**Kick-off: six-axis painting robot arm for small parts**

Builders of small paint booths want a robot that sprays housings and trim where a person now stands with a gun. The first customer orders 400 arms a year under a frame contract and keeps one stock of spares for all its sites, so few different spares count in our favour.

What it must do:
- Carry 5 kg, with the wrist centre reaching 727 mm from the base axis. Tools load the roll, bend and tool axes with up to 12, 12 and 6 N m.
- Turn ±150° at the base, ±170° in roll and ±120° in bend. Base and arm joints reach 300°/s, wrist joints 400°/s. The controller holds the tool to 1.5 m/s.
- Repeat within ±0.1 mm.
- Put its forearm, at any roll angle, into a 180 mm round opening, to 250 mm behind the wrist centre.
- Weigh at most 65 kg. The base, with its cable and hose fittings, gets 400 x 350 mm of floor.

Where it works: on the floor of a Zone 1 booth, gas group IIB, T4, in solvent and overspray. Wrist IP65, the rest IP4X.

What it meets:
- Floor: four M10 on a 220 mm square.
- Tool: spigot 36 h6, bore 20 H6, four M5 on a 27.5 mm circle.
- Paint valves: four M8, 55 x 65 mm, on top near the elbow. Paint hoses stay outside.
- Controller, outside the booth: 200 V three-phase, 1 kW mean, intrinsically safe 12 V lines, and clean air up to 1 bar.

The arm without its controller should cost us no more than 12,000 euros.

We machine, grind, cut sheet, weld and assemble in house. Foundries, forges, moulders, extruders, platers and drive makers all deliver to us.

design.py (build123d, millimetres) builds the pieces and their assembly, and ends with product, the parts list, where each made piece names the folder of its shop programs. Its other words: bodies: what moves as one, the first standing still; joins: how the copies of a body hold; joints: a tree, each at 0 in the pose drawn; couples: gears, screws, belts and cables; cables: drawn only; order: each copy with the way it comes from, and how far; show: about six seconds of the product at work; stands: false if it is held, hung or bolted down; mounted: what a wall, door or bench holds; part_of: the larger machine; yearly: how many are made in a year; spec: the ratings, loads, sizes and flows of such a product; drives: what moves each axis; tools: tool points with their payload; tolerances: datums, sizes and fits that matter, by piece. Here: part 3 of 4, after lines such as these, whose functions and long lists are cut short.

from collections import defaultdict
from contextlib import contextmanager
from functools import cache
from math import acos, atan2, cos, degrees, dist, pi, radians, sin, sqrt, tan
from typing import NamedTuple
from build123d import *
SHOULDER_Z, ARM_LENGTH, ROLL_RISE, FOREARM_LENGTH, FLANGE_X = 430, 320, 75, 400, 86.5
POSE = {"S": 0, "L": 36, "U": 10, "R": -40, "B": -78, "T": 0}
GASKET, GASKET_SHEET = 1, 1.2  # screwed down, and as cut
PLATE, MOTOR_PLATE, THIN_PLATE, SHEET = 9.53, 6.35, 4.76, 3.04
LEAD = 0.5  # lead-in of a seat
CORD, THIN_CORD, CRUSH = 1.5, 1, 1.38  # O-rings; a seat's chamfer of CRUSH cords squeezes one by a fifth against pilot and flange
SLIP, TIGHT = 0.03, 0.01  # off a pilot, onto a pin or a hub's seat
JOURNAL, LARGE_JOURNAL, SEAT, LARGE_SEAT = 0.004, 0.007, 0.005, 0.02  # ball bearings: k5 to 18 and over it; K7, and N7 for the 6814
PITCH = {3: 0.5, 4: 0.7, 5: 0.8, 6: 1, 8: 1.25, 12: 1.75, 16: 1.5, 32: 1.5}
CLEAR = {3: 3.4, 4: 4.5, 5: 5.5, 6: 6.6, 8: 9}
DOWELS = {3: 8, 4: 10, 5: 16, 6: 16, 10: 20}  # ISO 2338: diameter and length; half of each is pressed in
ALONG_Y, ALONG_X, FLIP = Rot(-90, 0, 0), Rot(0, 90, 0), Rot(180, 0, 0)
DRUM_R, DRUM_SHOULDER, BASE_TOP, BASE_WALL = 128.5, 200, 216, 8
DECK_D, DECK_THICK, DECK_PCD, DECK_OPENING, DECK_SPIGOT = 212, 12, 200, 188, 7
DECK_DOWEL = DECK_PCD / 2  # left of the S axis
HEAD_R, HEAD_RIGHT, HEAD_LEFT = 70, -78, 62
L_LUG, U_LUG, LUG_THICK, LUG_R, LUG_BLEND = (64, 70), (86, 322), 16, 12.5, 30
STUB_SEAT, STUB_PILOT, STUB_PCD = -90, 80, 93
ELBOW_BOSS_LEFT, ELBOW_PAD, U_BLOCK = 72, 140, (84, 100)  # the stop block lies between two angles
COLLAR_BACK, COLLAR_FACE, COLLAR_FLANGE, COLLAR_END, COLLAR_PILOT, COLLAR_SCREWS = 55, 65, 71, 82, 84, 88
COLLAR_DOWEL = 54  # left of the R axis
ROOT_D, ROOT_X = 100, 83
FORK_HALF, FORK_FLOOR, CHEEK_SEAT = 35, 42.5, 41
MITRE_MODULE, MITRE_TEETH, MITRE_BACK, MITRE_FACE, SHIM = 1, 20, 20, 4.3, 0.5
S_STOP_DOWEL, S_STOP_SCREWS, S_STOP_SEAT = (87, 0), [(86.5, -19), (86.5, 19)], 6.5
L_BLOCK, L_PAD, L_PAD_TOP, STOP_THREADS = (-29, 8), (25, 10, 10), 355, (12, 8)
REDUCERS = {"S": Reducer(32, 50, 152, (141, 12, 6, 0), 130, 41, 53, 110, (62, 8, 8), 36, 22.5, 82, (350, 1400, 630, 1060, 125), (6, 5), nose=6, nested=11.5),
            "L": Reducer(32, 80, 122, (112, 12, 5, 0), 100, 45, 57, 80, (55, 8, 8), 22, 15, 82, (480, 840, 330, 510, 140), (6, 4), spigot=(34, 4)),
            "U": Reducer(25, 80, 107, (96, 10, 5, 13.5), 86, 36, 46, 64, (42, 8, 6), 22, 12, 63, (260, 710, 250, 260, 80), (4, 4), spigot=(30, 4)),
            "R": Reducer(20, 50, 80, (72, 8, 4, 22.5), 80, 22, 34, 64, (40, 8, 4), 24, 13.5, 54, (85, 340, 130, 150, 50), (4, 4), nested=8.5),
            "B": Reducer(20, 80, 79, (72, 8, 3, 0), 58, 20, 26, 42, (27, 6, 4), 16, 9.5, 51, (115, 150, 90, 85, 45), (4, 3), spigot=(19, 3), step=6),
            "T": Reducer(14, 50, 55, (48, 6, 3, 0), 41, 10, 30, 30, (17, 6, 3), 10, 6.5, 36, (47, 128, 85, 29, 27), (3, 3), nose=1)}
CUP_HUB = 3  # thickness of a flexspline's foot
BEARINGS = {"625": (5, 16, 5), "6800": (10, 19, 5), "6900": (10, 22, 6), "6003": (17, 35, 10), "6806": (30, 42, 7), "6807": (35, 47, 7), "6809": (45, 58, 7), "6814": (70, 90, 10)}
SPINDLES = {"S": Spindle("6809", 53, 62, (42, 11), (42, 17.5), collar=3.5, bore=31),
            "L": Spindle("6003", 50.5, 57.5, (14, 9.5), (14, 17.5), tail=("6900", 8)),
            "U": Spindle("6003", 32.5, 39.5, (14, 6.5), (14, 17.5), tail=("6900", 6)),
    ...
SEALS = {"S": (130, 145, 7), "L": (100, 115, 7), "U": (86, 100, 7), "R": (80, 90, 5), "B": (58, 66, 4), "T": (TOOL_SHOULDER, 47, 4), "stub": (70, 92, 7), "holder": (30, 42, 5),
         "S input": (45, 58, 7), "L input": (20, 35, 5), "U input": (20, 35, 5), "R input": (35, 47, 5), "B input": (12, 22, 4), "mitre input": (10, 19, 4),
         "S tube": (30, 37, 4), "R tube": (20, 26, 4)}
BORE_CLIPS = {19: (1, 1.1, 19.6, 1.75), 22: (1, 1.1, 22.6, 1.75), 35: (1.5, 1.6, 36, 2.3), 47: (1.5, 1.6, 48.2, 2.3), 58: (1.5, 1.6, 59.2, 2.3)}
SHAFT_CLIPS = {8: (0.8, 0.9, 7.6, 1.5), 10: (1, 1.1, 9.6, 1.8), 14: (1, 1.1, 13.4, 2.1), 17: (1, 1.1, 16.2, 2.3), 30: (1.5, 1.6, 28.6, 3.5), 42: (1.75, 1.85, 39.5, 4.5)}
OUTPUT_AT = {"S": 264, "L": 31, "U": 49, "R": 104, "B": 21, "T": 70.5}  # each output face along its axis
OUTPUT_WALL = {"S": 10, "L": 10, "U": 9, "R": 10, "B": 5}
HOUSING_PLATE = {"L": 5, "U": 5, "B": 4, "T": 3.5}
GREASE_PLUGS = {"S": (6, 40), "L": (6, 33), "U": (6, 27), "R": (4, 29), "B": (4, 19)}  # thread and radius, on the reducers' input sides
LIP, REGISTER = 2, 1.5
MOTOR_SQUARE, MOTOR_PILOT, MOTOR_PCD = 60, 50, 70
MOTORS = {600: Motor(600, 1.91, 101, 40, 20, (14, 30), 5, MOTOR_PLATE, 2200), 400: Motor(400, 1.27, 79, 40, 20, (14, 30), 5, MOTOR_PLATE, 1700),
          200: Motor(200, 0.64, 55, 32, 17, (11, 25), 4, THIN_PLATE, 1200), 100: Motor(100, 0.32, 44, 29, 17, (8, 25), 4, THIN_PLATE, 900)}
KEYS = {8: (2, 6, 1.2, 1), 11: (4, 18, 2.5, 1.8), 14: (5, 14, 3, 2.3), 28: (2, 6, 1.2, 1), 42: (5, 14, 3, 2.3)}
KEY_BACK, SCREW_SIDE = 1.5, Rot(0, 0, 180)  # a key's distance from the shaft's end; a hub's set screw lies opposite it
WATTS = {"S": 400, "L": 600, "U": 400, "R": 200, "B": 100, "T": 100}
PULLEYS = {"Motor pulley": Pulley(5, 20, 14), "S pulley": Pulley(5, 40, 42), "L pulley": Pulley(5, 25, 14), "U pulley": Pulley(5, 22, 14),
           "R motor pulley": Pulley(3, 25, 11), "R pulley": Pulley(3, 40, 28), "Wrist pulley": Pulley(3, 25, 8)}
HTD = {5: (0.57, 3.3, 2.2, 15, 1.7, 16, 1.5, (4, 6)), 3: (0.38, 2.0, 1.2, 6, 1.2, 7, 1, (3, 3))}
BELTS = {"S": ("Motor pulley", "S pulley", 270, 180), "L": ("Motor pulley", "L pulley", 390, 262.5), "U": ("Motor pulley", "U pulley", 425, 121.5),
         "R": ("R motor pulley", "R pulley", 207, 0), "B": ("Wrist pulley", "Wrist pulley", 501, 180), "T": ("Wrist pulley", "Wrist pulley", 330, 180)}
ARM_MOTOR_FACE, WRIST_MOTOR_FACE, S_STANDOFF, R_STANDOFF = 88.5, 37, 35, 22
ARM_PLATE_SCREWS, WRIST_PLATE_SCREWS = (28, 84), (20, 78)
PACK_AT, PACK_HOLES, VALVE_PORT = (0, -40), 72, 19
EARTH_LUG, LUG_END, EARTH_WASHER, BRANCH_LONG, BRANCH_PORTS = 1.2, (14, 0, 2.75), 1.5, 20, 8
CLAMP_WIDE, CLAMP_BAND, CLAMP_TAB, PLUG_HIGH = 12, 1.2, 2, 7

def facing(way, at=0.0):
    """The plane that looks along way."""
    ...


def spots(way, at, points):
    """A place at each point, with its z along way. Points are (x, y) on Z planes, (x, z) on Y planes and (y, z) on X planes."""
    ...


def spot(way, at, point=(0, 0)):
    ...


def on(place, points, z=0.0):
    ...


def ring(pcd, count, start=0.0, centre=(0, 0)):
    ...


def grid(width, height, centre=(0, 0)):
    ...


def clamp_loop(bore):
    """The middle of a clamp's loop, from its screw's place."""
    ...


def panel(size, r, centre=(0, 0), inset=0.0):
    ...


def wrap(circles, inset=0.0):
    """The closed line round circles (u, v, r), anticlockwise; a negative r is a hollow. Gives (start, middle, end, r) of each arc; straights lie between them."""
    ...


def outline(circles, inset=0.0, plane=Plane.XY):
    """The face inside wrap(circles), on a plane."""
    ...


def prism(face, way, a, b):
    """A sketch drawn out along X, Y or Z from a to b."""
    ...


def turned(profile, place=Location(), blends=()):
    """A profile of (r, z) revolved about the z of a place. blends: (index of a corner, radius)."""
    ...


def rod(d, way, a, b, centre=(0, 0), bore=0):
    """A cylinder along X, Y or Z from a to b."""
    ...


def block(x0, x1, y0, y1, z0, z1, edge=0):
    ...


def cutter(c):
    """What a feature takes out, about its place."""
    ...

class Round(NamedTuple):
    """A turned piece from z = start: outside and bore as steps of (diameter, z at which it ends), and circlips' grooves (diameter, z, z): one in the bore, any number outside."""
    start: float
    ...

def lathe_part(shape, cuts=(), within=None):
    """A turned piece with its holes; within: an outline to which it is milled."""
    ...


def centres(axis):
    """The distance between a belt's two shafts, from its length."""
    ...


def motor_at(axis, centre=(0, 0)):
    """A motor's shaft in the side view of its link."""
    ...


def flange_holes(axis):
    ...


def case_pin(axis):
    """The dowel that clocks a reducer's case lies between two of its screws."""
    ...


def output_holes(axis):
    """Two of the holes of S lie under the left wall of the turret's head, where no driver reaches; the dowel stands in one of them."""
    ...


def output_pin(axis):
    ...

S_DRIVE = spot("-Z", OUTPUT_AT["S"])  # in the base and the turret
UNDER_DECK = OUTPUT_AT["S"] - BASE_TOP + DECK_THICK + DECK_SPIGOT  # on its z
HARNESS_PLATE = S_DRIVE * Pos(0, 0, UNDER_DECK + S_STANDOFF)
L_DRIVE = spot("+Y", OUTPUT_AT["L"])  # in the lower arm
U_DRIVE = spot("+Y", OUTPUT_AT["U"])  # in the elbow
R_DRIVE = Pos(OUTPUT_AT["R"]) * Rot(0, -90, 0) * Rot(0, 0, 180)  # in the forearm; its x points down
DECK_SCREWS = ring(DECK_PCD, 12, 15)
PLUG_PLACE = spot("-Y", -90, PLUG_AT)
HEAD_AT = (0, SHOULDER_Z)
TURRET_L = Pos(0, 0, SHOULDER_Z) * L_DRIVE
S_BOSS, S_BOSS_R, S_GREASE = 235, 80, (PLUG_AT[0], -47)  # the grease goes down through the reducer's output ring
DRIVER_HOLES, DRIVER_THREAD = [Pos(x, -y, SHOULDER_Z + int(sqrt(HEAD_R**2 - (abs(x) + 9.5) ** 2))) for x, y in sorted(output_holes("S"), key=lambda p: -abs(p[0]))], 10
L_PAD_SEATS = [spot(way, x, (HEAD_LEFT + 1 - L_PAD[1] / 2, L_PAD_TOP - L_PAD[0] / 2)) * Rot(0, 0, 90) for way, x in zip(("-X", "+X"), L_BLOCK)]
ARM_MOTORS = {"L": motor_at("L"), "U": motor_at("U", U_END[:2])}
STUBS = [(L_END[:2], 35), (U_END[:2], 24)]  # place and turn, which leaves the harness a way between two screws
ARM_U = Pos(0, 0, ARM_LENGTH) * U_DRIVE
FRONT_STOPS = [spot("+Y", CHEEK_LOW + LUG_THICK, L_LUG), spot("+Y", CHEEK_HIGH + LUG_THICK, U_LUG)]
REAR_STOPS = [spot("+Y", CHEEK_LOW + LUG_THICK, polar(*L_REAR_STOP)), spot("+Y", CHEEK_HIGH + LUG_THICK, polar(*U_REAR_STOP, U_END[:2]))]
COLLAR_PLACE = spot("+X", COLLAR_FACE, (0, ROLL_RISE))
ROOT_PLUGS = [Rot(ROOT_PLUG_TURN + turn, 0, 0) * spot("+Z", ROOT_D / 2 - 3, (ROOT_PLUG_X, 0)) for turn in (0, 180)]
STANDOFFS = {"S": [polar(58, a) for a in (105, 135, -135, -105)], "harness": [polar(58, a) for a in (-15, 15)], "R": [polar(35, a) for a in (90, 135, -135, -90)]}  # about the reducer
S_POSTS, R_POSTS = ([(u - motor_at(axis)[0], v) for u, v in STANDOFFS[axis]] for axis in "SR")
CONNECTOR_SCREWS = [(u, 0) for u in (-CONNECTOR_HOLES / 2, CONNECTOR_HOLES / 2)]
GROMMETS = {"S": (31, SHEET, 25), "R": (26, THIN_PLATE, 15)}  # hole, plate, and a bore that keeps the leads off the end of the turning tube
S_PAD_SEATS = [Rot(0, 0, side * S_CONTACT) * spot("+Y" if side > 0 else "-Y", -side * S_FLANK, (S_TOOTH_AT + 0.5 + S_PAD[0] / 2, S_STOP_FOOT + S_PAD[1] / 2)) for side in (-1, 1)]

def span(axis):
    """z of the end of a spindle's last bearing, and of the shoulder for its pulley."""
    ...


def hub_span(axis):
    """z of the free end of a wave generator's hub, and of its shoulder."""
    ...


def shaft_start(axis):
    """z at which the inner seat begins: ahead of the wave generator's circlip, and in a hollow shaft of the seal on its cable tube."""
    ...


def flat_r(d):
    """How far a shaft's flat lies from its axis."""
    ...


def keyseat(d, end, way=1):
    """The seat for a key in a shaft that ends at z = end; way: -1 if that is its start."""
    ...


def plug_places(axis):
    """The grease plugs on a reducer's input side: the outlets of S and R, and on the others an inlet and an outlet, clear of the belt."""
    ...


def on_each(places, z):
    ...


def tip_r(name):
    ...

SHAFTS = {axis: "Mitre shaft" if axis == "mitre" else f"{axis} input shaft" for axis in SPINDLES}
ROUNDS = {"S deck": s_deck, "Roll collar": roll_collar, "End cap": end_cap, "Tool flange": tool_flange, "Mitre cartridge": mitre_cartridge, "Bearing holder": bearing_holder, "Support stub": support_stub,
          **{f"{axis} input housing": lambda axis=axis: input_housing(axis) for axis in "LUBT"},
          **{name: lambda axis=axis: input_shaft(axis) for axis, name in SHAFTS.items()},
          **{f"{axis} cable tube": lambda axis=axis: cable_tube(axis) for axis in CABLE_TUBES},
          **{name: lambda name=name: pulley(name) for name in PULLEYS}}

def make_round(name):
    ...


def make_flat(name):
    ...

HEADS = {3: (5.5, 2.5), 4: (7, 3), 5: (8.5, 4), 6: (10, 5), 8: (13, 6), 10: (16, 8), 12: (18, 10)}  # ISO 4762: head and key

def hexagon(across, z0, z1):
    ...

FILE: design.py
def body_of(*solids, less=()):
    with BuildPart() as part:
        add(solids)
        if less:
            add(less, mode=Mode.SUBTRACT)
    return part.part


def make_cap_screw(d, length):
    r, key = HEADS[d][0] / 2, HEADS[d][1]
    return body_of(turned([(0, -length), (0.38 * d, -length), (d / 2, 0.12 * d - length), (d / 2, 0), (r, 0), (r, 0.9 * d), (0.9 * r, d), (0, d)]), less=[hexagon(key, 0.45 * d, d)])


def make_button_screw(length):
    """ISO 7380, M5."""
    return body_of(turned([(0, -length), (1.9, -length), (2.5, 0.6 - length), (2.5, 0), (4.75, 0), (4.75, 0.4), (4.3, 1.1), (1.95, 2.75), (0, 2.75)]), less=[hexagon(3, 1, 3)])


def make_set_screw(d, length):
    return body_of(turned([(0, -length), (0.38 * d, -length), (d / 2, 0.12 * d - length), (d / 2, 0), (0, 0)]), less=[hexagon(d / 2, -1.5, 0)])


def make_standoff(d, length, stud):
    return body_of(hexagon(HEADS[d][0] - 0.5 * (d > 4), 0, length), rod(d, "Z", -stud, 0), less=[rod(d, "Z", length - min(2 * d, length - 2), length)])


def make_bearing_ring(name, outer):
    d, big, w = BEARINGS[name]
    split_at = d + 0.32 * (big - d)
    return lathe_part(Round(0, [(big if outer else split_at, w)], [(split_at + 0.4 if outer else d, w)]))


def make_circlip(d, inside):
    thick, _, groove, deep = (BORE_CLIPS if inside else SHAFT_CLIPS)[d]
    big, bore = (groove - 0.04, groove - 2 * deep) if inside else (groove + 2 * deep, groove + 0.04)
    return body_of(rod(big, "Z", 0, thick, bore=bore), less=[block(-d, 0, -d / 8, d / 8, -1, 3)])


def make_dowel(d, length):
    return turned([(0, 0), (0.4 * d, 0), (d / 2, 0.1 * d), (d / 2, length - 0.1 * d), (0.4 * d, length), (0, length)])


def make_diamond_pin(d, length, shank):
    """Its round shank is a press fit. Its head is 0.02 under size, and is cut away but for two lands on y."""
    with BuildPart() as part:
        with BuildSketch(facing("+Z", shank)):
            Polygon((0.35 * d, 0), (d / 8, d / 2), (-d / 8, d / 2), (-0.35 * d, 0), (-d / 8, -d / 2), (d / 8, -d / 2), align=None)
            Circle(d / 2 - 0.01, mode=Mode.INTERSECT)
        extrude(amount=length - shank)
        add(rod(d + 1, "Z", 0, shank))
        add(make_dowel(d + TIGHT, length), mode=Mode.INTERSECT)
    return part.part


def make_sealing_cap(d):
    """Its rim is over the bore's size, and its open side is z = 4."""
    rim = d / 2 + 0.1
    return turned([(0, 0), (rim - 0.4, 0), (rim, 0.4), (rim, 3.6), (rim - 0.4, 4), (rim - 1.3, 4), (rim - 1.3, 1.3), (0, 1.3)])


def make_driver_plug():
    """DIN 906, M16 x 1.5."""
    return body_of(turned([(0, -8), (7.2, -8), (8, -7.2), (8, 0), (0, 0)]), less=[hexagon(8, -5, 0)])


def make_cable_clamp(bore):
    """Its screw goes down z at the origin, and its loop lies along y."""
    (reach, _, high), half = clamp_loop(bore), CLAMP_WIDE / 2
    return body_of(rod(CLAMP_WIDE, "Z", 0, CLAMP_TAB), block(0, reach, -half, half, 0, CLAMP_TAB), rod(2 * high - 0.2, "Y", -half, half, (reach, high)),
                   less=[rod(bore, "Y", -half, half, (reach, high)), rod(CLEAR[4], "Z", 0, CLAMP_TAB)])


def make_seal(d, big, w):
    """A lip seal as sold, with its lip inside the shaft's size and its rim over the bore's; its open side is z = w."""
    r, rim = d / 2, big / 2 + 0.1
    return turned([(r + 0.8, 0), (rim - 0.4, 0), (rim, 0.4), (rim, w - 0.4), (rim - 0.4, w), (rim - 1.3, w), (rim - 1.3, 1.3), (r + 1.7, 1.3), (r + 1.7, w - 0.6), (r + 0.6, w - 0.6), (r - 0.3, w - 1.4), (r - 0.3, w - 1.8)])


def make_o_ring(d, cord):
    with BuildPart() as part:
        Torus((d + cord) / 2, cord / 2)
    return part.part


def make_key(d):
    wide, long, sunk, _ = KEYS[d]
    return prism(outline([(0, 0, wide / 2 - 0.01), (long - wide, 0, wide / 2 - 0.01)]), "Z", -sunk, wide - sunk)


def screwed_through(axis):
    """The output screws of R and T pass the unit from inside its cup."""
    return [rod(CLEAR[REDUCERS[axis].output[2]], "Z", 0, 30, p) for p in output_holes(axis) if axis in "RT"]

def make_output_ring(axis):
    g = REDUCERS[axis]
    pin, (spigot, long) = g.dowels[0], g.spigot or (0, 0)
    shape = Round(-long, [(spigot - 0.02, 0)] * bool(spigot) + [(g.hub - 0.02, g.bearing)], [(g.bore - SEAT * bool(spigot), g.foot)] + [(g.cup + 2, g.bearing)] * bool(g.nested), edge=0.4)
    holes = screwed_through(axis) or [rod(g.output[2], "Z", 0, g.foot, p) for p in output_holes(axis)]
    return body_of(lathe_part(shape), less=[*holes, rod(pin + SLIP, "Z", 0, DOWELS[pin] / 2 + 1, output_pin(axis)), *[rod(4, "Z", 0, g.bearing, (S_GREASE[0], -S_GREASE[1]))] * (axis == "S")])


def make_flexspline(axis):
    g = REDUCERS[axis]
    r, foot, hub, bore = g.cup / 2, g.foot, g.foot + CUP_HUB, g.bore / 2 + 0.2
    return body_of(turned([(bore, foot), (r, foot), (r, g.length - 2.2), (r - 0.6, g.length - 2.2), (r - 0.6, foot + 0.6), (0.88 * r, foot + 0.6), (0.88 * r, hub), (bore, hub)]), less=screwed_through(axis))


def parting_of(g):
    """z at which a unit's case meets its circular spline."""
    return (g.seat + g.length) / 2


def teeth_of(g):
    """z at which the teeth begin."""
    return g.length - 2 - g.cup // 7


def flange_bores(axis, thread_from=None):
    """The holes for a unit's screws and dowel; thread_from: z at which they are tapped instead."""
    g = REDUCERS[axis]
    d, first = (g.bolts[2], thread_from) if thread_from else (CLEAR[g.bolts[2]], 0)
    return [*(rod(d, "Z", first, g.length, p) for p in flange_holes(axis)), rod(g.dowels[1] + SLIP, "Z", first, g.length, case_pin(axis))]


def make_bearing_case(axis):
    """The crossed roller bearing's outer ring, which is the unit's case. R's is tapped, and has two grease holes behind its rollers."""
    g = REDUCERS[axis]
    half, hub, wide, rollers = parting_of(g), g.hub / 2 + 0.1, g.cup / 2 + 4, g.bearing - 0.5
    r, pilot, rim = (d / 2 - 0.01 for d in (g.body, g.pilot, g.flange))
    narrow, web = max(min(wide, r - 2), hub), CHEEK_SEAT - FORK_HALF
    step = [(r, g.seat - web), (pilot - LEAD, g.seat - web), (pilot, g.seat - web + LEAD)] * bool(g.step)
    flange = [(pilot, g.seat), (rim - 0.4, g.seat), (rim, g.seat + 0.4)] * (rim > r)
    recess = [(wide, half), (wide, teeth_of(g) - 1), (narrow, teeth_of(g) - 1)] if g.step else [(narrow, half)]
    return body_of(turned([(hub, g.nose), (r - 0.8, g.nose), (r, g.nose + 0.8), *step, *flange, (rim, half), *recess, *[(narrow, rollers), (hub, rollers)] * (narrow > hub)]),
                   less=[*flange_bores(axis, half - 11), rod(2, "Y", -r - 1, r + 1, (0, g.bearing + 1))] if axis == "R" else flange_bores(axis))


def make_circular_spline(axis):
    g = REDUCERS[axis]
    half, r, rim, teeth = parting_of(g), g.cup / 2, g.flange / 2 - 0.01, teeth_of(g)
    groove = [(r + 6, g.length), (r + 6, g.length - 0.8 * CORD), (r + 4, g.length - 0.8 * CORD), (r + 4, g.length)] * (axis != "T")
    return body_of(turned([(r + 0.1, teeth), (r + 4, teeth), (r + 4, half), (rim, half), (rim, g.length - 0.4), (rim - 0.4, g.length), *groove,
                           (r + 2.3, g.length), (r + 2, g.length - 0.3), (r + 2, g.length - 2), (r + 0.1, g.length - 2)]), less=flange_bores(axis))


def make_wave_generator(axis):
    g, s, (first, shoulder) = REDUCERS[axis], SPINDLES[axis], hub_span(axis)
    d = s.inner[0]
    dish = BEARINGS[s.bearing][1] + 9 if shoulder < g.length - 2.5 else d + 12
    bore = body_of(rod(d, "Z", 0, 60), less=[block(flat_r(d), d, -d, d, -1, shoulder - 0.6)])
    return body_of(rod(g.cup - 6, "Z", first, shoulder), rod(g.cup - 1.4, "Z", min(teeth_of(g), shoulder - 1), g.length - 2.5, bore=dish), less=[bore])


def motor_case(z0, z1):
    with BuildPart() as part:
        with BuildSketch(facing("+Z", z0)):
            Rectangle(MOTOR_SQUARE, MOTOR_SQUARE)
            Rectangle(MOTOR_SQUARE - 1, MOTOR_SQUARE - 1, rotation=45, mode=Mode.INTERSECT)
        extrude(amount=z1 - z0)
    return part.part


def sockets(watts):
    """The places of a motor's power and encoder plugs."""
    m = MOTORS[watts]
    return [Pos(MOTOR_SQUARE / 2, y, -z) * ALONG_X for y, z in ((6.5, m.stator + m.brake / 2), (-6.5, m.stator + m.brake + m.encoder / 2))]


def plug_nose(kind, over=0.0):
    """A square of 8 for power and a circle of 9 for the encoder, each with its key: neither enters the other's socket."""
    if kind == "Power":
        return body_of(block(-4 - over, 4 + over, -4 - over, 4 + over, -4, 0), block(3, 5, -1, 1, -4, 0))
    return body_of(rod(9 + 2 * over, "Z", -4, 0), block(-1, 1, 3.5, 5.5, -4, 0))


def flange_of(m):
    return m.thread + 1


def make_stator(watts):
    m = MOTORS[watts]
    return body_of(motor_case(-m.stator, -1), prism(outline(panel((MOTOR_SQUARE,) * 2, 5.5)), "Z", -flange_of(m), 0), rod(MOTOR_PILOT, "Z", 0, 2.5),
                   less=[rod(m.shaft[0] + 0.2, "Z", -m.stator, 3), rod(36, "Z", 7 - m.stator, -10), *(rod(CLEAR[m.thread], "Z", -10, 0, p) for p in ring(MOTOR_PCD, 4, 45))])


def make_rotor(watts):
    m = MOTORS[watts]
    d, out = m.shaft
    return body_of(rod(d - 0.02, "Z", -m.stator - m.brake - 6, out), rod(35, "Z", 8 - m.stator, -11), rod(42, "Z", -m.stator - 9, -m.stator - 6),
                   less=[keyseat(d, out).places[0] * cutter(keyseat(d, out))])


def make_brake(watts):
    m = MOTORS[watts]
    return body_of(motor_case(-m.stator - m.brake, -m.stator), less=[rod(m.shaft[0] + 1, "Z", -200, 0), rod(44, "Z", -m.stator - 9.3, -m.stator - 5.7), sockets(watts)[0] * plug_nose("Power")])


def make_encoder(watts):
    m = MOTORS[watts]
    front = -m.stator - m.brake
    return body_of(motor_case(front - m.encoder, front), less=[rod(44, "Z", front - m.encoder + 3, front), sockets(watts)[1] * plug_nose("Encoder")])


def make_plug(kind):
    """Round, so that it passes the cable tubes beside the leads that are already in."""
    return body_of(rod(12, "Z", 0, PLUG_HIGH), plug_nose(kind, 0.02))


def make_belt(axis):
    """The driven pulley lies at the origin and the motor's on +x. Teeth are drawn on the free spans only."""
    small, large = BELTS[axis][:2]
    pitch, far = PULLEYS[small].pitch, centres(axis)
    _, groove, deep, wide, back, *_ = HTD[pitch]
    wheels = [(0, 0, tip_r(large) + 0.02), (far, 0, tip_r(small) + 0.02)]
    (leave, *_), (*_, come, _) = wrap(wheels)
    points = [Vector(leave) + (Vector(come) - Vector(leave)).normalized() * k * pitch for k in range(int(dist(leave, come) / pitch))]
    free = [(p.X, side * p.Y) for p in points for side in (1, -1) if all(dist((p.X, p.Y), w[:2]) > w[2] + groove / 2 + 0.2 for w in wheels)]
    with BuildPart() as part:
        with BuildSketch():
            add(outline(wheels, -back))
            add(outline(wheels), mode=Mode.SUBTRACT)
            with Locations(*free):
                Circle(min(groove / 2, back - 0.2))
        extrude(amount=wide)
    return part.part


MITRE_SCREW = SCREW_SIDE * Pos(4 - 0.01 + 3, 0, MITRE_BACK - 3) * ALONG_X


def make_mitre_gear():
    """Its cone's apex is the origin."""
    m, n = MITRE_MODULE, MITRE_TEETH
    r = m * n / 2
    cone = r * sqrt(2)
    toe = 1 - MITRE_FACE / cone

    def on_back(rise, across=0.0, f=1.0):
        return f * (r + rise / sqrt(2)), f * across, f * (r - rise / sqrt(2))

    flank = [(-1.4 * m, 0.93 * m), (-0.5 * m, 0.87 * m), (0, 0.73 * m), (0.5 * m, 0.54 * m), (m, 0.29 * m)]
    section = [(rise, across) for rise, across in flank] + [(rise, -across) for rise, across in flank[::-1]]
    with BuildPart() as tooth:
        loft([Face(Wire.make_polygon([on_back(*p, f) for p in section])) for f in (toe, 1)], ruled=True)
    root, nose = on_back(-1.25 * m)[::2], on_back(-1.25 * m, f=toe)[::2]
    with BuildPart() as part:
        add(turned([(4, nose[1] + 1), (nose[0] - 1, nose[1] + 1), nose, root, (8, root[1] + root[0] - 8), (8, MITRE_BACK), (4, MITRE_BACK)]))
        add([Rot(0, 0, 360 * k / n) * tooth.part for k in range(n)])
        add([MITRE_SCREW * rod(3, "Z", -3.5, 2), block(0, 4 + KEYS[8][3], -KEYS[8][0] / 2, KEYS[8][0] / 2, 0, MITRE_BACK)], mode=Mode.SUBTRACT)
    return part.part


def make_buffer():
    return lathe_part(Round(0, [(17, 8)], [(HEADS[8][0], 8)], edge=0.5))


def make_stop_bush():
    return body_of(rod(HEADS[8][0], "Z", 0, 8, bore=8), less=[block(-7, 7, -1, 1, 6.5, 8)])


def make_stop_nut():
    """DIN 547, M12."""
    return body_of(lathe_part(Round(0, [(26, 10)], [(12, 10)], edge=0.5)), less=[rod(3, "Z", 5, 10, p) for p in ring(19, 2)])


def make_grommet(hole, plate, bore):
    """Its flange lies on z = 0, and its bead behind the plate."""
    r, inner = hole / 2, bore / 2
    return turned([(inner + 1, 2), (r + 2.5, 2), (r + 2.5, 0), (r, 0), (r, -plate), (r + 0.5, -plate), (r - 0.5, -plate - 2), (inner + 1, -plate - 2), (inner, -plate - 1), (inner, 1)])


def make_harness_socket():
    return body_of(block(-27, 27, -6, 6, 0, 2), block(-14, 14, -14, 14, -8, 14, 1), less=[connector_nose(), *(rod(CLEAR[3], "Z", 0, 2, p) for p in CONNECTOR_SCREWS)])


def connector_nose(half=12.0):
    return body_of(block(-half, half, -half, half, 6, 14), block(-2, 2, 11, 13, 6, 14))


def make_harness_plug():
    return body_of(block(-14, 14, -14, 14, 14, 28, 1), connector_nose(12.02))


def make_earth_lug():
    return body_of(prism(outline([(0, 0, 4), (7, 0, 2.5)]), "Z", 0, EARTH_LUG), rod(5.4, "X", 6, LUG_END[0], LUG_END[1:]), less=[rod(4.3, "Z", 0, EARTH_LUG)])


def make_earthing_screw():
    return body_of(make_cap_screw(4, 8), rod(8, "Z", -EARTH_WASHER, 0))


def make_gland(d, cores):
    """Potted round cables of diameter d, which lie at the points in cores."""
    return body_of(rod(32, "Z", -14, 0), hexagon(46, 0, 10), rod(40, "Z", 10, 16), hexagon(46, 16, 32), rod(38, "Z", 32, 38), hexagon(42, 38, 52),
                   less=[rod(22, "Z", 24, 52), *(rod(d + 0.1, "Z", -14, 24, at) for at in cores)])


def make_air_fitting(inner):
    """For a 12 mm tube outside; inner: its bore toward the body."""
    return body_of(rod(16, "Z", -20, 0), hexagon(22, 0, 8), rod(18, "Z", 8, 24), less=[rod(inner, "Z", -20, -6), rod(8, "Z", -6, 10), rod(12, "Z", 10, 24)])


def make_air_branch():
    """Its stem lies under z = 0."""
    return body_of(rod(6.04, "Z", -12, 0), rod(16, "Z", 0, BRANCH_LONG), less=[rod(4.5, "Z", -12, 2), rod(11, "Z", 2, 8), *(rod(4.1, "Z", 8, BRANCH_LONG, p) for p in ring(BRANCH_PORTS, 3))])


def make_exhaust_valve():
    """Its inlet is at z = 36, and its side port lies between the seat and the outlet."""
    return body_of(block(-12, 12, -12, 12, 0, 36, 2), less=[rod(16, "Z", 0, 13), rod(8, "Z", 0, 24), rod(6, "Z", 24, 26), rod(12, "Z", 26, 36), rod(8, "X", -12, 0, (0, VALVE_PORT))])


def make_pressure_switch():
    """Its stem takes the outside air to one side of the diaphragm, and the hole in its case the body's air to the other."""
    return body_of(rod(8, "Z", -7, 0), hexagon(17, 0, 6), rod(20, "Z", 6, 26), less=[rod(3, "Z", -7, 10), rod(3, "Y", 0, 10, (0, 14))])


def make_flow_switch():
    return body_of(rod(12, "Z", -8, 0), hexagon(19, 0, 6), rod(20, "Z", 6, 24), less=[rod(8, "Z", -8, 24)])


def make_battery_pack():
    return body_of(block(-29, 29, -10, 10, 0, 19, 2), block(-41, 41, -6, 6, 0, 2.5), less=[rod(CLEAR[3], "Z", 0, 3, (u, 0)) for u in (-PACK_HOLES / 2, PACK_HOLES / 2)])


# ---------------------------------------------------------------- the pose
BLUE, BARE = "#1466f0 paint", "aluminium"
AXES = {"S": ("base", "turret", Pos(), (0, 0, 1)), "L": ("turret", "lower arm", Pos(0, 0, SHOULDER_Z), (0, 1, 0)), "U": ("lower arm", "elbow", Pos(0, 0, ARM_LENGTH), (0, -1, 0)),
        "R": ("elbow", "forearm", Pos(0, 0, ROLL_RISE), (1, 0, 0)), "B": ("forearm", "wrist", Pos(FOREARM_LENGTH), (0, -1, 0)), "T": ("wrist", "flange", Pos(), (1, 0, 0))}
FRAME = {"base": Pos()}
for axis, (parent, child, step, about) in AXES.items():
    FRAME[child] = FRAME[parent] * step * Location((0, 0, 0), about, POSE[axis])

pieces, makers, places, bodies = {}, {}, defaultdict(list), defaultdict(list)
joins, joints, couples, drives, cables, benches = [], [], [], [], [], [[]]
plugs = {}


def heading(frame, way=(0, 0, 1)):
    return [round(v, 5) for v in (frame * Pos(*way)).position - frame.position]


def point(frame, at=(0, 0, 0)):
    return [round(v, 3) for v in (frame * Pos(*at)).position]


def made(name, material, finish, maker=None):
    folder = name.lower().replace(" ", "_")
    pieces[name] = {"folder": folder, "material": material, "finish": finish}
    makers[name] = maker or globals().get(f"make_{folder}") or (lambda: make_round(name) if name in ROUNDS else make_flat(name))
    return name


def bought(name, sold_as, maker, **words):
    pieces[name], makers[name] = {"bought": sold_as, **words}, maker
    return name


def thread(male, d, start, end, pitch=None):
    return {"male": male, "d": d, "pitch": pitch or PITCH[d], "from": list(start), "to": list(end)}


def lay(piece, body, *frames):
    """Places copies of a piece on a body, and gives their names."""
    names = [f"{piece}-{len(places[piece]) + k + 1}" for k in range(len(frames))]
    places[piece] += frames
    bodies[body] += names
    return names


def put(names, frame=None, way=None):
    """A step of assembly. way: how far they come along the frame's z, or the moves (in the frame) from their place outward."""
    step = {"put": names}
    if isinstance(way, list):
        step["path"] = [heading(frame, move) for move in way]
    elif way:
        step.update({"from": heading(frame, (0, 0, way / abs(way))), "travel": abs(way)})
    benches[-1].append(step)
    return names


def fit(piece, body, frames, way=None, join=None):
    """Places copies, and puts them in. join: (the copy that they are joined to, how)."""
    frames = frames if isinstance(frames, list) else [frames]
    names = put(lay(piece, body, *frames), frames[0], way)
    joins.extend([name, *join] for name in names if join)
    return names[0]


@contextmanager
def bench(name, frame, way):
    """What is fitted meanwhile is built aside, and then put in as one."""
    benches.append([])
    yield
    steps = benches.pop()
    benches[-1].append({"group": name, "steps": steps})
    put([f"@{name}"], frame, way)


def screws(d, length, body, frames, look=None, way=None):
    """The thread lock also seals the tapped holes that run from the pressurised body to the open."""
    name = {None: "Screw", BLUE: "Painted screw", "stainless steel": "Plate screw"}[look] + f" M{d}x{length}, thread lock"
    fit(bought(name, f"ISO4762 M{d}x{length}", lambda: make_cap_screw(d, length), finish=look or "blackened steel"), body, frames, way or length + 30)


def set_screw(d, length, body, frame):
    fit(bought(f"Set screw M{d}x{length}, thread lock", f"ISO4026 M{d}x{length}", lambda: make_set_screw(d, length), finish="blackened steel"), body, frame, 30)


def standoffs(d, length, stud, body, frames):
    fit(bought(f"Standoff M{d}x{length}", f"hexagon standoff M{d} x {length}, male and female", lambda: make_standoff(d, length, stud), material="brass C360", finish="nickel",
               threads=[thread(True, d, (0, 0, 0), (0, 0, -stud)), thread(False, d, (0, 0, length), (0, 0, length - min(2 * d, length - 2)))]), body, frames, stud + 30)


def dowel(d, body, frame, host, length=None, sunk=None):
    """frame: the mouth of the hole that it is pressed into."""
    length = length or DOWELS[d]
    fit(bought(f"Dowel {d}x{length}", f"ISO2338 {d}x{length}", lambda: make_dowel(d, length), finish="steel"), body, frame * Pos(0, 0, -(sunk or length / 2)), length + 20, (host, "press"))


def diamond_pin(d, body, frame, at, host, length=None, shank=None):
    """Beside a large, close pilot at the frame's origin. Its lands stand across the radius, so that it clocks the piece and leaves the centring to the pilot."""
    length = length or DOWELS[d]
    shank = shank or length / 2
    place = frame * Pos(*at, -shank) * Rot(0, 0, degrees(atan2(at[1], at[0])))
    fit(bought(f"Diamond pin {d}x{length}", f"diamond locating pin {d} x {length}, hardened and ground, shank m6", lambda: make_diamond_pin(d, length, shank), material="alloy steel 42CrMo4", finish="steel"), body, place, length + 20, (host, "press"))


def output_dowel(axis, body, drive, host):
    d = REDUCERS[axis].dowels[0]
    if axis == "S":
        diamond_pin(d, body, drive, output_pin(axis), host)
    else:
        dowel(d, body, drive * Pos(*output_pin(axis)), host, sunk=DOWELS[d] / 2 + (axis == "R"))


def cheek_dowel(axis, body, drive, host, length, web):
    """It clocks a reducer's case, and reaches on into its input housing."""
    diamond_pin(REDUCERS[axis].dowels[1], body, drive * Pos(0, 0, REDUCERS[axis].seat), case_pin(axis), host, length, web / 2)


def grease_plugs(d, length, body, frames, look=BLUE):
    name = f"{'Painted grease' if look == BLUE else 'Grease'} plug M{d}x{length}, thread lock"
    for frame in frames:
        fit(bought(name, f"ISO4026 M{d}x{length}", lambda: make_set_screw(d, length), finish=look), body, frame, 30)


def input_plugs(axis, body, drive):
    """On S and R a headless plug seats on the end of its thread. The others' threads run through to the wave generator, so their plugs seat on a head."""
    d, frames = GREASE_PLUGS[axis][0], [drive * place for place in plug_places(axis)]
    if axis in "SR":
        grease_plugs(d, d, body, frames, "blackened steel")
    else:
        screws(d, int(HOUSING_PLATE[axis] + REGISTER), body, frames)


def bearing(name, frame, inside, outside, way):
    """A ball bearing, greased for life; inside and outside: the bodies of its rings.

    Those that are pressed on their journals have C3 clearance, and seals that don't rub (2RZ). The 6814 slides on its stub.
    """
    (d, big, w), code = BEARINGS[name], f"{name}-{'2RS' if name == '6814' else '2RZ C3'}"
    rings = [bought(f"Bearing {code} {ring} ring", f"deep groove ball bearing {code} {d} x {big} x {w}", lambda outer=outer: make_bearing_ring(name, outer), material="bearing steel 100Cr6", finish="steel")
             for outer, ring in enumerate(("inner", "outer"))]
    return put(lay(rings[0], inside, frame) + lay(rings[1], outside, frame), frame, way)


def circlip(d, inside, body, frame, host):
    """It lies on z = 0 of the frame, and comes from above."""
    name, sold_as = (f"Snap ring {d}", f"snap ring for bores, without lugs, SB {d} x {BORE_CLIPS[d][0]}") if inside else (f"Shaft circlip {d}", f"circlip DIN 471 {d} x {SHAFT_CLIPS[d][0]}")
    fit(bought(name, sold_as, lambda: make_circlip(d, inside), material="spring steel", finish="blackened steel", flexible=True), body, frame, 50, (host, "snap"))


def seal(name, body, frame, host, way=-40):
    """A lip seal with its back at the frame's origin."""
    d, big, w = SEALS[name]
    fit(bought(f"Shaft seal {d}x{big}", f"rotary shaft seal FKM {d} x {big} x {w}", lambda: make_seal(d, big, w), material="rubber FKM", finish="brown rubber"), body, frame, way, (host, "press"))


def output_seal(axis, body, drive, mouth, host):
    """The seal in a link's mouth, and the dowel in its wall."""
    seal(axis, body, drive * Pos(0, 0, mouth) * FLIP, host)
    output_dowel(axis, body, drive, host)


def buffer(body, frame, core, ring, sold_as, maker, its_thread):
    """A steel core takes the blow, and the urethane ring round it softens it."""
    put(lay(bought(f"{core}, thread lock", sold_as, maker, material="alloy steel 42CrMo4", finish=BLUE, threads=[its_thread]), body, frame)
        + lay(bought(ring, sold_as, make_buffer, material="TPU", finish="#1466f0 plastic"), body, frame), frame, 25)


def stop_pads(axis, body, frames, host):
    """Of 90 Shore A."""
    for frame in frames:
        fit(made(f"{axis} stop pad", "rubber NBR", "black rubber"), body, frame, 20, (host, "glue"))


def o_ring(d, cord, body, frame, way, squeeze=0.0):
    fit(bought(f"O-ring {d}x{cord}", f"O-ring FKM {d} x {cord}", lambda: make_o_ring(d - squeeze, cord), material="rubber FKM", finish="brown rubber"), body, frame, way)


def pilot_ring(d, cord, body, frame, way=30):
    """An O-ring in the corner between a flange at the frame's origin and its pilot, which runs along z."""
    o_ring(d, cord, body, frame * Pos(0, 0, 0.4 * cord), way, 0.2 * cord)


def grommet(axis, body, frame, host, kind="grommet"):
    hole, plate, bore = GROMMETS[axis]
    fit(bought(f"Grommet {hole}", f"{kind} for a hole of {hole}, bore {bore}", lambda: make_grommet(hole, plate, bore), material="rubber CR", finish="black rubber"), body, frame, 20, (host, "snap"))


def earth_lug(body, frame, way=20):
    """On bare metal, and with no thread lock: the toothed washer locks the screw."""
    fit(bought("Earth lug", "ring lug M4 for 2.5 to 6 mm2", make_earth_lug, material="copper", finish="tin"), body, frame, way)
    fit(bought("Earthing screw", "socket screw M4 x 8 with a captive toothed lock washer", make_earthing_screw, material="bolt steel 23MnB4", finish="zinc steel",
               threads=[thread(True, 4, (0, 0, -EARTH_WASHER), (0, 0, -8))]), body, frame * Pos(0, 0, EARTH_LUG + EARTH_WASHER), way + 10)


def squeezed(name, body, face, way):
    """A gasket, drawn at its free thickness."""
    fit(made(name, "rubber FKM", "black rubber"), body, face * Pos(0, 0, (GASKET - GASKET_SHEET) / 2), way)


def cover(name, material, finish, gasket_name, body, face, holes, seat, screw, look, gasket_at=None):
    """A gasket and a cover or plate on a face, with its screws."""
    squeezed(gasket_name, body, gasket_at or face, 80 * (-1 if gasket_at else 1))
    fit(made(name, material, finish), body, face * Pos(0, 0, GASKET), 60)
    screws(*screw, body, on(face, [h[:2] for h in holes], GASKET + seat), look)


def hinge(name, parent, frame):
    joints.append({"name": name, "type": "hinge", "on": parent, "moves": name, "at": point(frame), "axis": heading(frame)})


def key(d, body, shaft_end):
    wide, long, *_ = KEYS[d]
    fit(bought(f"Key {wide}x{long}", f"parallel key DIN 6885 A {wide} x {wide} x {long}", lambda: make_key(d), material="steel C45", finish="steel"), body, shaft_end * keyseat(d, 0).places[0], 15)


def pulley_on(name, body, frame, way, shaft_end):
    """frame: the place of its flange."""
    (*_, wide, flange, (d, length)), bore = HTD[PULLEYS[name].pitch], PULLEYS[name].bore
    key(bore, body, shaft_end)
    copy = fit(made(name, "aluminium 6061-T6", BARE), body, frame, way)
    set_screw(d, length, body, frame * SCREW_SIDE * Pos(bore / 2 - 0.01 + length, 0, flange + wide / 2) * ALONG_X)
    return copy


def bare_end(axis, drive):
    """The end of a driven pulley that has no flange, with z along its teeth. It looks toward the motor, whose own pulley has its flange on that side."""
    shoulder = drive * Pos(0, 0, span(axis)[1])
    return shoulder * Pos(0, 0, SPINDLES[axis].outer[1]) * FLIP if axis in "SR" else shoulder


def driven_pulley(name, axis, drive):
    long = SPINDLES[axis].outer[1]
    return pulley_on(name, f"{axis} input", bare_end(axis, drive) * Pos(0, 0, long) * FLIP, 30 if axis in "SR" else -30, drive * Pos(0, 0, span(axis)[1] + long))


def spindle(axis, housing, link, drive, shaft_at=None):
    """A housing with its shaft, bearings, circlips and seals. Gives the shaft's copy."""
    s, body, (end, _) = SPINDLES[axis], f"{axis} input", span(axis)
    d, big, w = BEARINGS[s.bearing]
    host = fit(housing, link, drive)
    with bench(f"{axis} spindle", drive, -(end - s.start + 45)):
        copy = fit(made(SHAFTS[axis], "steel C45", "blackened steel"), body, shaft_at or drive)
        for z, way in ((s.start, -40), (end - w, 40))[bool(s.tail):]:
            rings = bearing(s.bearing, drive * Pos(0, 0, z), body, link, way)
            joins.extend([[rings[0], copy, "press"], [rings[1], host, "press"]])
        if s.tail:
            circlip(d, False, body, drive * Pos(0, 0, end), copy)
        if s.bore:
            seal(f"{axis} tube", body, drive * Pos(0, 0, shaft_start(axis) + SEALS[f"{axis} tube"][2]) * FLIP, copy, 20)
    circlip(big, True, link, drive * Pos(0, 0, s.start) * FLIP, host)
    if body in SEALS:
        seal(body, link, drive * Pos(0, 0, s.start - BORE_CLIPS[big][1]) * FLIP, host, 50)
    hinge(body, link, drive)
    return copy


def reducer_part(axis, part, maker, k, **words):
    g = REDUCERS[axis]
    sold_as = f"strain wave reducer size {g.size}, {g.ratio}:1, {'flat' if axis == 'B' else 'long'} cup, {'hollow shaft, ' * bool(SPINDLES[axis].bore)}with crossed roller bearing"
    return bought(f"{axis} {part}", sold_as, lambda: maker(axis), material="alloy steel 42CrMo4", finish="steel", grams=g.grams[k], **words)


def wave_generator(axis, drive, shaft):
    """The wave generator, between its shoulder and a circlip."""
    s, body = SPINDLES[axis], f"{axis} input"
    fit(reducer_part(axis, "wave generator", make_wave_generator, 0), body, drive, -45, (shaft, "press"))
    circlip(s.inner[0], False, body, drive * Pos(0, 0, hub_span(axis)[0]) * FLIP, shaft)


def reducer(axis, case, output, drive, driven, way):
    """The unit without its wave generator. case and output are bodies; drive and driven are its place in each.

    A shaft's tail bearing is first pressed into the output ring, which lies on the anvil. Its inner ring is then pressed onto the shaft through the ring's bore, and the cap shuts that last.
    """
    g, half, tail = REDUCERS[axis], parting_of(REDUCERS[axis]), SPINDLES[axis].tail
    if axis not in "RT":
        spline_ring(axis, case, drive, -40)
    in_output = [thread(False, g.output[2], (*p, 0), (*p, g.foot)) for p in output_holes(axis) if axis not in "RT"]
    in_case = [thread(False, g.bolts[2], (*p, half), (*p, half - 11)) for p in flange_holes(axis) if axis == "R"]
    unit = (lay(reducer_part(axis, "crossed roller outer ring", make_bearing_case, 1, threads=in_case), case, drive) + lay(reducer_part(axis, "circular spline", make_circular_spline, 2), case, drive)
            + lay(reducer_part(axis, "crossed roller inner ring", make_output_ring, 3, threads=in_output), output, driven) + lay(reducer_part(axis, "flexspline", make_flexspline, 4), output, driven))
    if not tail:
        put(unit, drive, way)
    else:
        with bench(f"{axis} reducer", drive, way):
            put(unit)
            rings = bearing(tail[0], drive * Pos(0, 0, tail[1]), f"{axis} input", output, g.length)
            joins.extend([[rings[0], f"{SHAFTS[axis]}-1", "press"], [rings[1], unit[2], "press"]])
        fit(bought(f"Sealing cap {g.bore}", f"sealing cap NBR {g.bore} x 4", lambda: make_sealing_cap(g.bore), material="rubber NBR", finish="black rubber"), output, driven * Pos(0, 0, 0.2), -20, (unit[2], "press"))
    sense = sum(a * b for a, b in zip(heading(drive), heading(FRAME[AXES[axis][1]], AXES[axis][3])))
    couples.append({"follows": f"{axis} input", "drive": axis, "ratio": round(sense) * g.ratio * (1 if case == AXES[axis][1] else -1), "between": [f"{axis} wave generator-1", f"{axis} flexspline-1"], "unit": True})


def spline_ring(axis, body, drive, way):
    """The O-ring in the circular spline's face."""
    o_ring(REDUCERS[axis].cup + 8, CORD, body, drive * Pos(0, 0, REDUCERS[axis].length - 0.4 * CORD), way)


def grip_output(axis, body, driven, length):
    """Output screws from inside the cup."""
    g = REDUCERS[axis]
    screws(g.output[2], length, body, on(driven, output_holes(axis), g.foot + CUP_HUB))


def fasten_output(axis, body, drive, length, way=None):
    screws(REDUCERS[axis].output[2], length, body, [p * FLIP for p in on(drive, output_holes(axis), -OUTPUT_WALL[axis])], way=way)


def plug_in(axis, link, motor, way):
    for socket, host, (kind, nose, colour) in zip(plugs[axis], motor[2:], (("Power", "square", "black"), ("Encoder", "round", "blue"))):
        fit(bought(f"{kind} plug", f"keyed {kind.lower()} plug, {nose} insert, 6 poles", lambda kind=kind: make_plug(kind), material="PBT-GF30 V0", finish=f"{colour} plastic"), link, socket, way, (host, "press"))


def servo(axis, link, face, turn, bare, wheel, way, plate=None, plug_way=None):
    """A motor with its pulley and plugs. face: its plate's place; bare, wheel: the bare end and the copy of the pulley that it drives.

    plate: one that is screwed to it on the bench. plug_way: for plugs that go in afterwards.
    """
    watts, name, body, frame = WATTS[axis], BELTS[axis][0], f"{axis} rotor", face * Rot(0, 0, turn)
    m, (*_, flange, _) = MOTORS[watts], HTD[PULLEYS[name].pitch]
    sold_as = f"AC servo motor {watts} W 200 V, {m.torque} N m, 6000 rpm, keyed shaft, with {m.torque} N m brake and absolute encoder"
    part = lambda word, maker, share, finish: bought(f"{watts} W motor {word}", sold_as, lambda: maker(watts), finish=finish, grams=round(m.grams * share))
    fasten = lambda: screws(m.thread, 2 * flange_of(m), link, [p * FLIP for p in on(face, ring(MOTOR_PCD, 4, 45), -flange_of(m))], way=150)
    with bench(f"{axis} motor", face, way):
        unit = put(lay(part("stator", make_stator, 0.5, "black paint"), link, frame) + lay(part("rotor", make_rotor, 0.2, "steel"), body, frame)
                   + lay(part("brake", make_brake, 0.25, "dark grey paint"), link, frame) + lay(part("encoder", make_encoder, 0.05, "black plastic"), link, frame))
        if plate:
            fit(made(plate, "mild steel S235", "zinc steel"), link, face, 40)
            fasten()
        pinion = pulley_on(name, body, frame * Pos(0, 0, (frame.inverse() * bare).position.Z - flange), 40, frame * Pos(0, 0, m.shaft[1]))
        plugs[axis] = [frame * s for s in sockets(watts)]
        if not plug_way:
            plug_in(axis, link, unit, 20)
    if not plate:
        fasten()
    if plug_way:
        plug_in(axis, link, unit, plug_way)
    hinge(body, link, frame)
    drives.append({"joint": axis, "by": unit[:2], **RATINGS[axis], "brake": True})
    couples.append({"follows": body, "drive": "mitre input" if axis == "T" else f"{axis} input", "between": [pinion, wheel], "belt": f"{axis} belt-1"})


def belt(axis, link, bare, way=None):
    """bare: the driven pulley's bare end. way: how far the belt is slid on over that end, before its motor comes."""
    small, _, length, angle = BELTS[axis]
    pitch = PULLEYS[small].pitch
    _, _, _, wide, _, teeth, _, _ = HTD[pitch]
    names = lay(bought(f"{axis} belt", f"timing belt HTD {length}-{pitch}M-{wide}", lambda: make_belt(axis), material="rubber CR", finish="black rubber"), link, bare * Rot(0, 0, angle) * Pos(0, 0, (teeth - wide) / 2))
    if way:
        put(names, bare, -way)
    else:
        benches[-1].append({"put": names, "in_place": "wound"})


# Torque at the joint is the motor's, less the drag of the input shaft's seals (S 0.29, R 0.17, the others 0.04 N m or less), times the ratio, at 85% in the large gears and 75% in the wrist,
# and no more than the reducer bears. R could give 32 N m; its amplifier is set to the figures here.
RATINGS = {"S": {"rated": 95, "peak": 280, "speed": 350}, "L": {"rated": 150, "peak": 390, "speed": 350}, "U": {"rated": 82, "peak": 178, "speed": 400},
           "R": {"rated": 19, "peak": 44, "speed": 450}, "B": {"rated": 18, "peak": 51, "speed": 450}, "T": {"rated": 7, "peak": 23, "speed": 720, "with": "B"}}
CASTING, BAR, STAINLESS = "aluminium A356", "aluminium 6061-T6", "stainless steel 304"

# ---------------------------------------------------------------- the joints, from the base out, in the order of assembly
def build_s():
    g, (x, y) = REDUCERS["S"], case_pin("S")
    dowel(5, "base", Pos(0, DECK_DOWEL, BASE_TOP - DECK_THICK), fit(made("Base", CASTING, BLUE), "base", Pos()))
    with bench("S drive", S_DRIVE, -260):
        shaft = spindle("S", made("S deck", BAR, BARE), "base", S_DRIVE)
        input_plugs("S", "base", S_DRIVE)
        diamond_pin(g.dowels[1], "base", S_DRIVE * spot("-Z", g.length), (x, -y), "S deck-1")
        dowel(10, "base", Pos(*S_STOP_DOWEL, BASE_TOP), "S deck-1")
        wheel = driven_pulley("S pulley", "S", S_DRIVE)
        wave_generator("S", S_DRIVE, shaft)
        reducer("S", "base", "turret", S_DRIVE, FRAME["turret"] * S_DRIVE, -40)
        screws(6, 20, "base", [p * FLIP for p in on(S_DRIVE, flange_holes("S"), g.seat)], way=60)
        pilot_ring(DECK_OPENING, CORD, "base", S_DRIVE * Pos(0, 0, UNDER_DECK - DECK_SPIGOT))
        standoffs(5, S_STANDOFF, 8, "base", on(S_DRIVE, STANDOFFS["S"] + STANDOFFS["harness"], UNDER_DECK))
        face = HARNESS_PLATE * Pos(*motor_at("S"), MOTOR_PLATE) * FLIP
        belt("S", "base", bare_end("S", S_DRIVE), 40)
        servo("S", "base", face, 90, bare_end("S", S_DRIVE), wheel, -50, "S motor plate")
        screws(5, 12, "base", [p * FLIP for p in on(face, S_POSTS)], way=160)
        grommet("S", "base", HARNESS_PLATE * Pos(0, 0, SHEET), fit(made("Harness plate", "mild steel S235", "zinc steel"), "base", HARNESS_PLATE, 160))
        screws(5, 12, "base", on(HARNESS_PLATE, STANDOFFS["harness"], SHEET), way=70)
    screws(5, 16, "base", spots("+Z", BASE_TOP - 5.5, DECK_SCREWS), way=70)
    deck = Pos(0, 0, BASE_TOP)
    stop = fit(made("S stop block", "alloy steel 42CrMo4", "blackened steel"), "base", deck, 40)
    screws(8, 16, "base", on(deck, S_STOP_SCREWS, S_STOP_SEAT))
    stop_pads("S", "base", [deck * place for place in S_PAD_SEATS], stop)
    turret, drive = FRAME["turret"], FRAME["turret"] * S_DRIVE
    with bench("turret", turret, 120):
        host = fit(made("Turret", CASTING, BLUE), "turret", turret)
        output_seal("S", "turret", drive, OUTPUT_AT["S"] - S_BOSS, host)
        fit(made("S cable tube", "steel C45", "blackened steel"), "turret", drive, 60, (host, "press"))
        output_seal("L", "turret", turret * TURRET_L, HEAD_LEFT - OUTPUT_AT["L"], host)
        screws(6, 8, "turret", turret * PLUG_PLACE, BLUE)
        for pad, place in zip(("L rear", "L"), L_PAD_SEATS):
            stop_pads(pad, "turret", [turret * place], host)
    fasten_output("S", "turret", drive, 20, 260)
    fit(bought("Driver hole plug, thread lock", "screw plug DIN 906 M16 x 1.5", make_driver_plug, material="steel C45", finish=BLUE, threads=[thread(True, 16, (0, 0, 0), (0, 0, -8))]),
        "turret", [turret * place for place in DRIVER_HOLES], 30)
    return host


def support(body, frame, host):
    """A 6814 bearing and its seal in a link's right side; the frame's z points in from the face."""
    rings = bearing("6814", frame * Pos(0, 0, 8), "lower arm", body, -40)
    joins.append([rings[1], host, "press"])
    seal("stub", body, frame, host)


def arm_joint(axis, output, drive, driven, stub):
    """The reducer from the left, its output screws through the right bearing, then the stub."""
    g = REDUCERS[axis]
    cheek_dowel(axis, "lower arm", drive, "Lower arm-1", 20, 10)
    with bench(f"{axis} drive", drive, 80):
        shaft = spindle(axis, made(f"{axis} input housing", BAR, BARE), "lower arm", drive)
        input_plugs(axis, "lower arm", drive)
        wheel = driven_pulley(f"{axis} pulley", axis, drive)
        wave_generator(axis, drive, shaft)
        reducer(axis, "lower arm", output, drive, driven, -40)
        pilot_ring(g.pilot, THIN_CORD, "lower arm", drive * Pos(0, 0, g.seat) * FLIP, 50)
    screws(5, 25, "lower arm", on(drive, flange_holes(axis), g.length + HOUSING_PLATE[axis]))
    fasten_output(axis, output, driven, 20, 190)
    seat = FRAME["lower arm"] * spot("-Y", STUB_SEAT, stub[0]) * Rot(0, 0, stub[1])
    with bench(f"{axis} stub", seat, 60):
        fit(made("Support stub", "steel C45", "zinc steel"), "lower arm", seat)
        pilot_ring(STUB_PILOT, CORD, "lower arm", seat * FLIP, 40)
    screws(5, 12, "lower arm", on(seat, ring(STUB_PCD, 6), 5))
    return wheel


def build_arm(turret):
    arm, elbow = FRAME["lower arm"], FRAME["elbow"]
    support("turret", FRAME["turret"] * spot("+Y", HEAD_RIGHT, HEAD_AT), turret)
    with bench("lower arm", arm, 200):
        fit(made("Lower arm", CASTING, BLUE), "lower arm", arm)
        (l_front, u_front), (l_rear, u_rear) = ([arm * place * FLIP for place in on_each(stops, -LUG_THICK)] for stops in (FRONT_STOPS, REAR_STOPS))
        screws(STOP_THREADS[0], 16, "lower arm", l_front, BLUE)
        buffer("lower arm", u_front, "Stop bolt", "Stop buffer", "stop bolt M8 x 12, class 12.9, with a bonded urethane head of 17", lambda: make_cap_screw(8, 12), thread(True, 8, (0, 0, 0), (0, 0, -12)))
        # At the rear a nut is drawn tight against the cheek, so that its face and not the screw's thread takes the bending
        for d, place in zip(STOP_THREADS, REAR_STOPS):
            screws(d, 25, "lower arm", arm * place)
        fit(bought("Stop nut, thread lock", "round nut DIN 547 M12", make_stop_nut, material="steel C45", finish=BLUE, threads=[thread(False, 12, (0, 0, 0), (0, 0, 10))]), "lower arm", l_rear, 25)
        buffer("lower arm", u_rear, "Stop bush", "Stop ring", "stop nut M8, slotted, with a bonded urethane ring of 17", make_stop_bush, thread(False, 8, (0, 0, 0), (0, 0, 8)))
    wheels = {"L": arm_joint("L", "turret", arm * L_DRIVE, FRAME["turret"] * TURRET_L, STUBS[0])}
    with bench("elbow", arm, 220):
        host = fit(made("Elbow", CASTING, BLUE), "elbow", elbow)
        output_seal("U", "elbow", elbow * U_DRIVE, ELBOW_BOSS_LEFT - OUTPUT_AT["U"], host)
        support("elbow", elbow * spot("+Y", HEAD_RIGHT), host)
    wheels["U"] = arm_joint("U", "elbow", arm * ARM_U, elbow * U_DRIVE, STUBS[1])
    for axis, drive, turn in (("L", arm * L_DRIVE, 180), ("U", arm * ARM_U, 0)):
        face = arm * spot("+Y", ARM_MOTOR_FACE, ARM_MOTORS[axis])
        servo(axis, "lower arm", face, turn, bare_end(axis, drive), wheels[axis], 180, "Arm motor plate", [(0, 0, 4.5), (140, 0, 0)])
        screws(5, 16, "lower arm", on(face, grid(*ARM_PLATE_SCREWS), MOTOR_PLATE))
        belt(axis, "lower arm", bare_end(axis, drive))


def build_r():
    """The reducer goes onto the forearm, the collar onto the reducer, and all three onto the elbow. The belt shows in the plate's hole as the motor's pulley is led into it."""
    elbow, forearm, g = FRAME["elbow"], FRAME["forearm"], REDUCERS["R"]
    drive, driven, back = elbow * Pos(0, 0, ROLL_RISE) * R_DRIVE, forearm * R_DRIVE, OUTPUT_AT["R"] - COLLAR_BACK
    dowel(4, "elbow", elbow * COLLAR_PLACE * Pos(COLLAR_DOWEL), "Elbow-1")
    with bench("forearm", drive, -80):
        host = fit(made("Forearm", CASTING, BLUE), "forearm", forearm)
        output_seal("R", "forearm", driven, OUTPUT_AT["R"] - ROOT_X, host)
        fit(made("R cable tube", "steel C45", "blackened steel"), "forearm", driven, 50, (host, "press"))
        grease_plugs(4, 3, "forearm", [forearm * place for place in ROOT_PLUGS])
        reducer("R", "elbow", "forearm", drive, driven, 80)
        grip_output("R", "forearm", driven, 16)
        spline_ring("R", "elbow", drive, 50)
        with bench("R drive", drive, 70):
            shaft = spindle("R", made("Roll collar", BAR, BLUE), "elbow", drive)
            input_plugs("R", "elbow", drive)
            dowel(g.dowels[1], "elbow", drive * spot("-Z", g.length, case_pin("R")), "Roll collar-1")
            wheel = driven_pulley("R pulley", "R", drive)
            wave_generator("R", drive, shaft)
        screws(4, 30, "elbow", on(drive, flange_holes("R"), back))
        pilot_ring(COLLAR_PILOT, CORD, "elbow", drive * Pos(0, 0, OUTPUT_AT["R"] - COLLAR_FACE), 40)
        standoffs(4, R_STANDOFF, 6, "elbow", on(drive, STANDOFFS["R"], back))
    screws(5, 16, "elbow", on(elbow * COLLAR_PLACE, grid(COLLAR_SCREWS, COLLAR_SCREWS), COLLAR_FLANGE - COLLAR_FACE), BLUE)
    belt("R", "elbow", bare_end("R", drive), 130)
    fit(made("R motor plate", "mild steel S235", "zinc steel"), "elbow", R_PLATE, -130)
    screws(4, 10, "elbow", [p * FLIP for p in on(R_PLATE, R_POSTS)], way=130)
    servo("R", "elbow", R_PLATE, 0, bare_end("R", drive), wheel, -160)


def mitre_gear(body, frame):
    """The shim behind it is chosen to set the mesh."""
    fit(bought("Mitre shim", f"shim ring DIN 988 8 x 14 x {SHIM}", lambda: rod(14, "Z", 0, SHIM, bore=8.05), material="spring steel", finish="steel"), body, frame * Pos(0, 0, MITRE_BACK), -30)
    key(8, body, frame * Pos(0, 0, shaft_start("mitre")) * FLIP)
    copy = fit(bought("Mitre gear", f"mitre gear, module {MITRE_MODULE}, {MITRE_TEETH} teeth, bore 8 with keyway, case-hardened", make_mitre_gear, material="case-hardening steel 16MnCr5", finish="steel",
                      threads=[thread(False, 3, point(MITRE_SCREW, (0, 0, -3)), point(MITRE_SCREW, (0, 0, 1)))]), body, frame, -30)
    set_screw(3, 3, body, frame * MITRE_SCREW)
    return copy
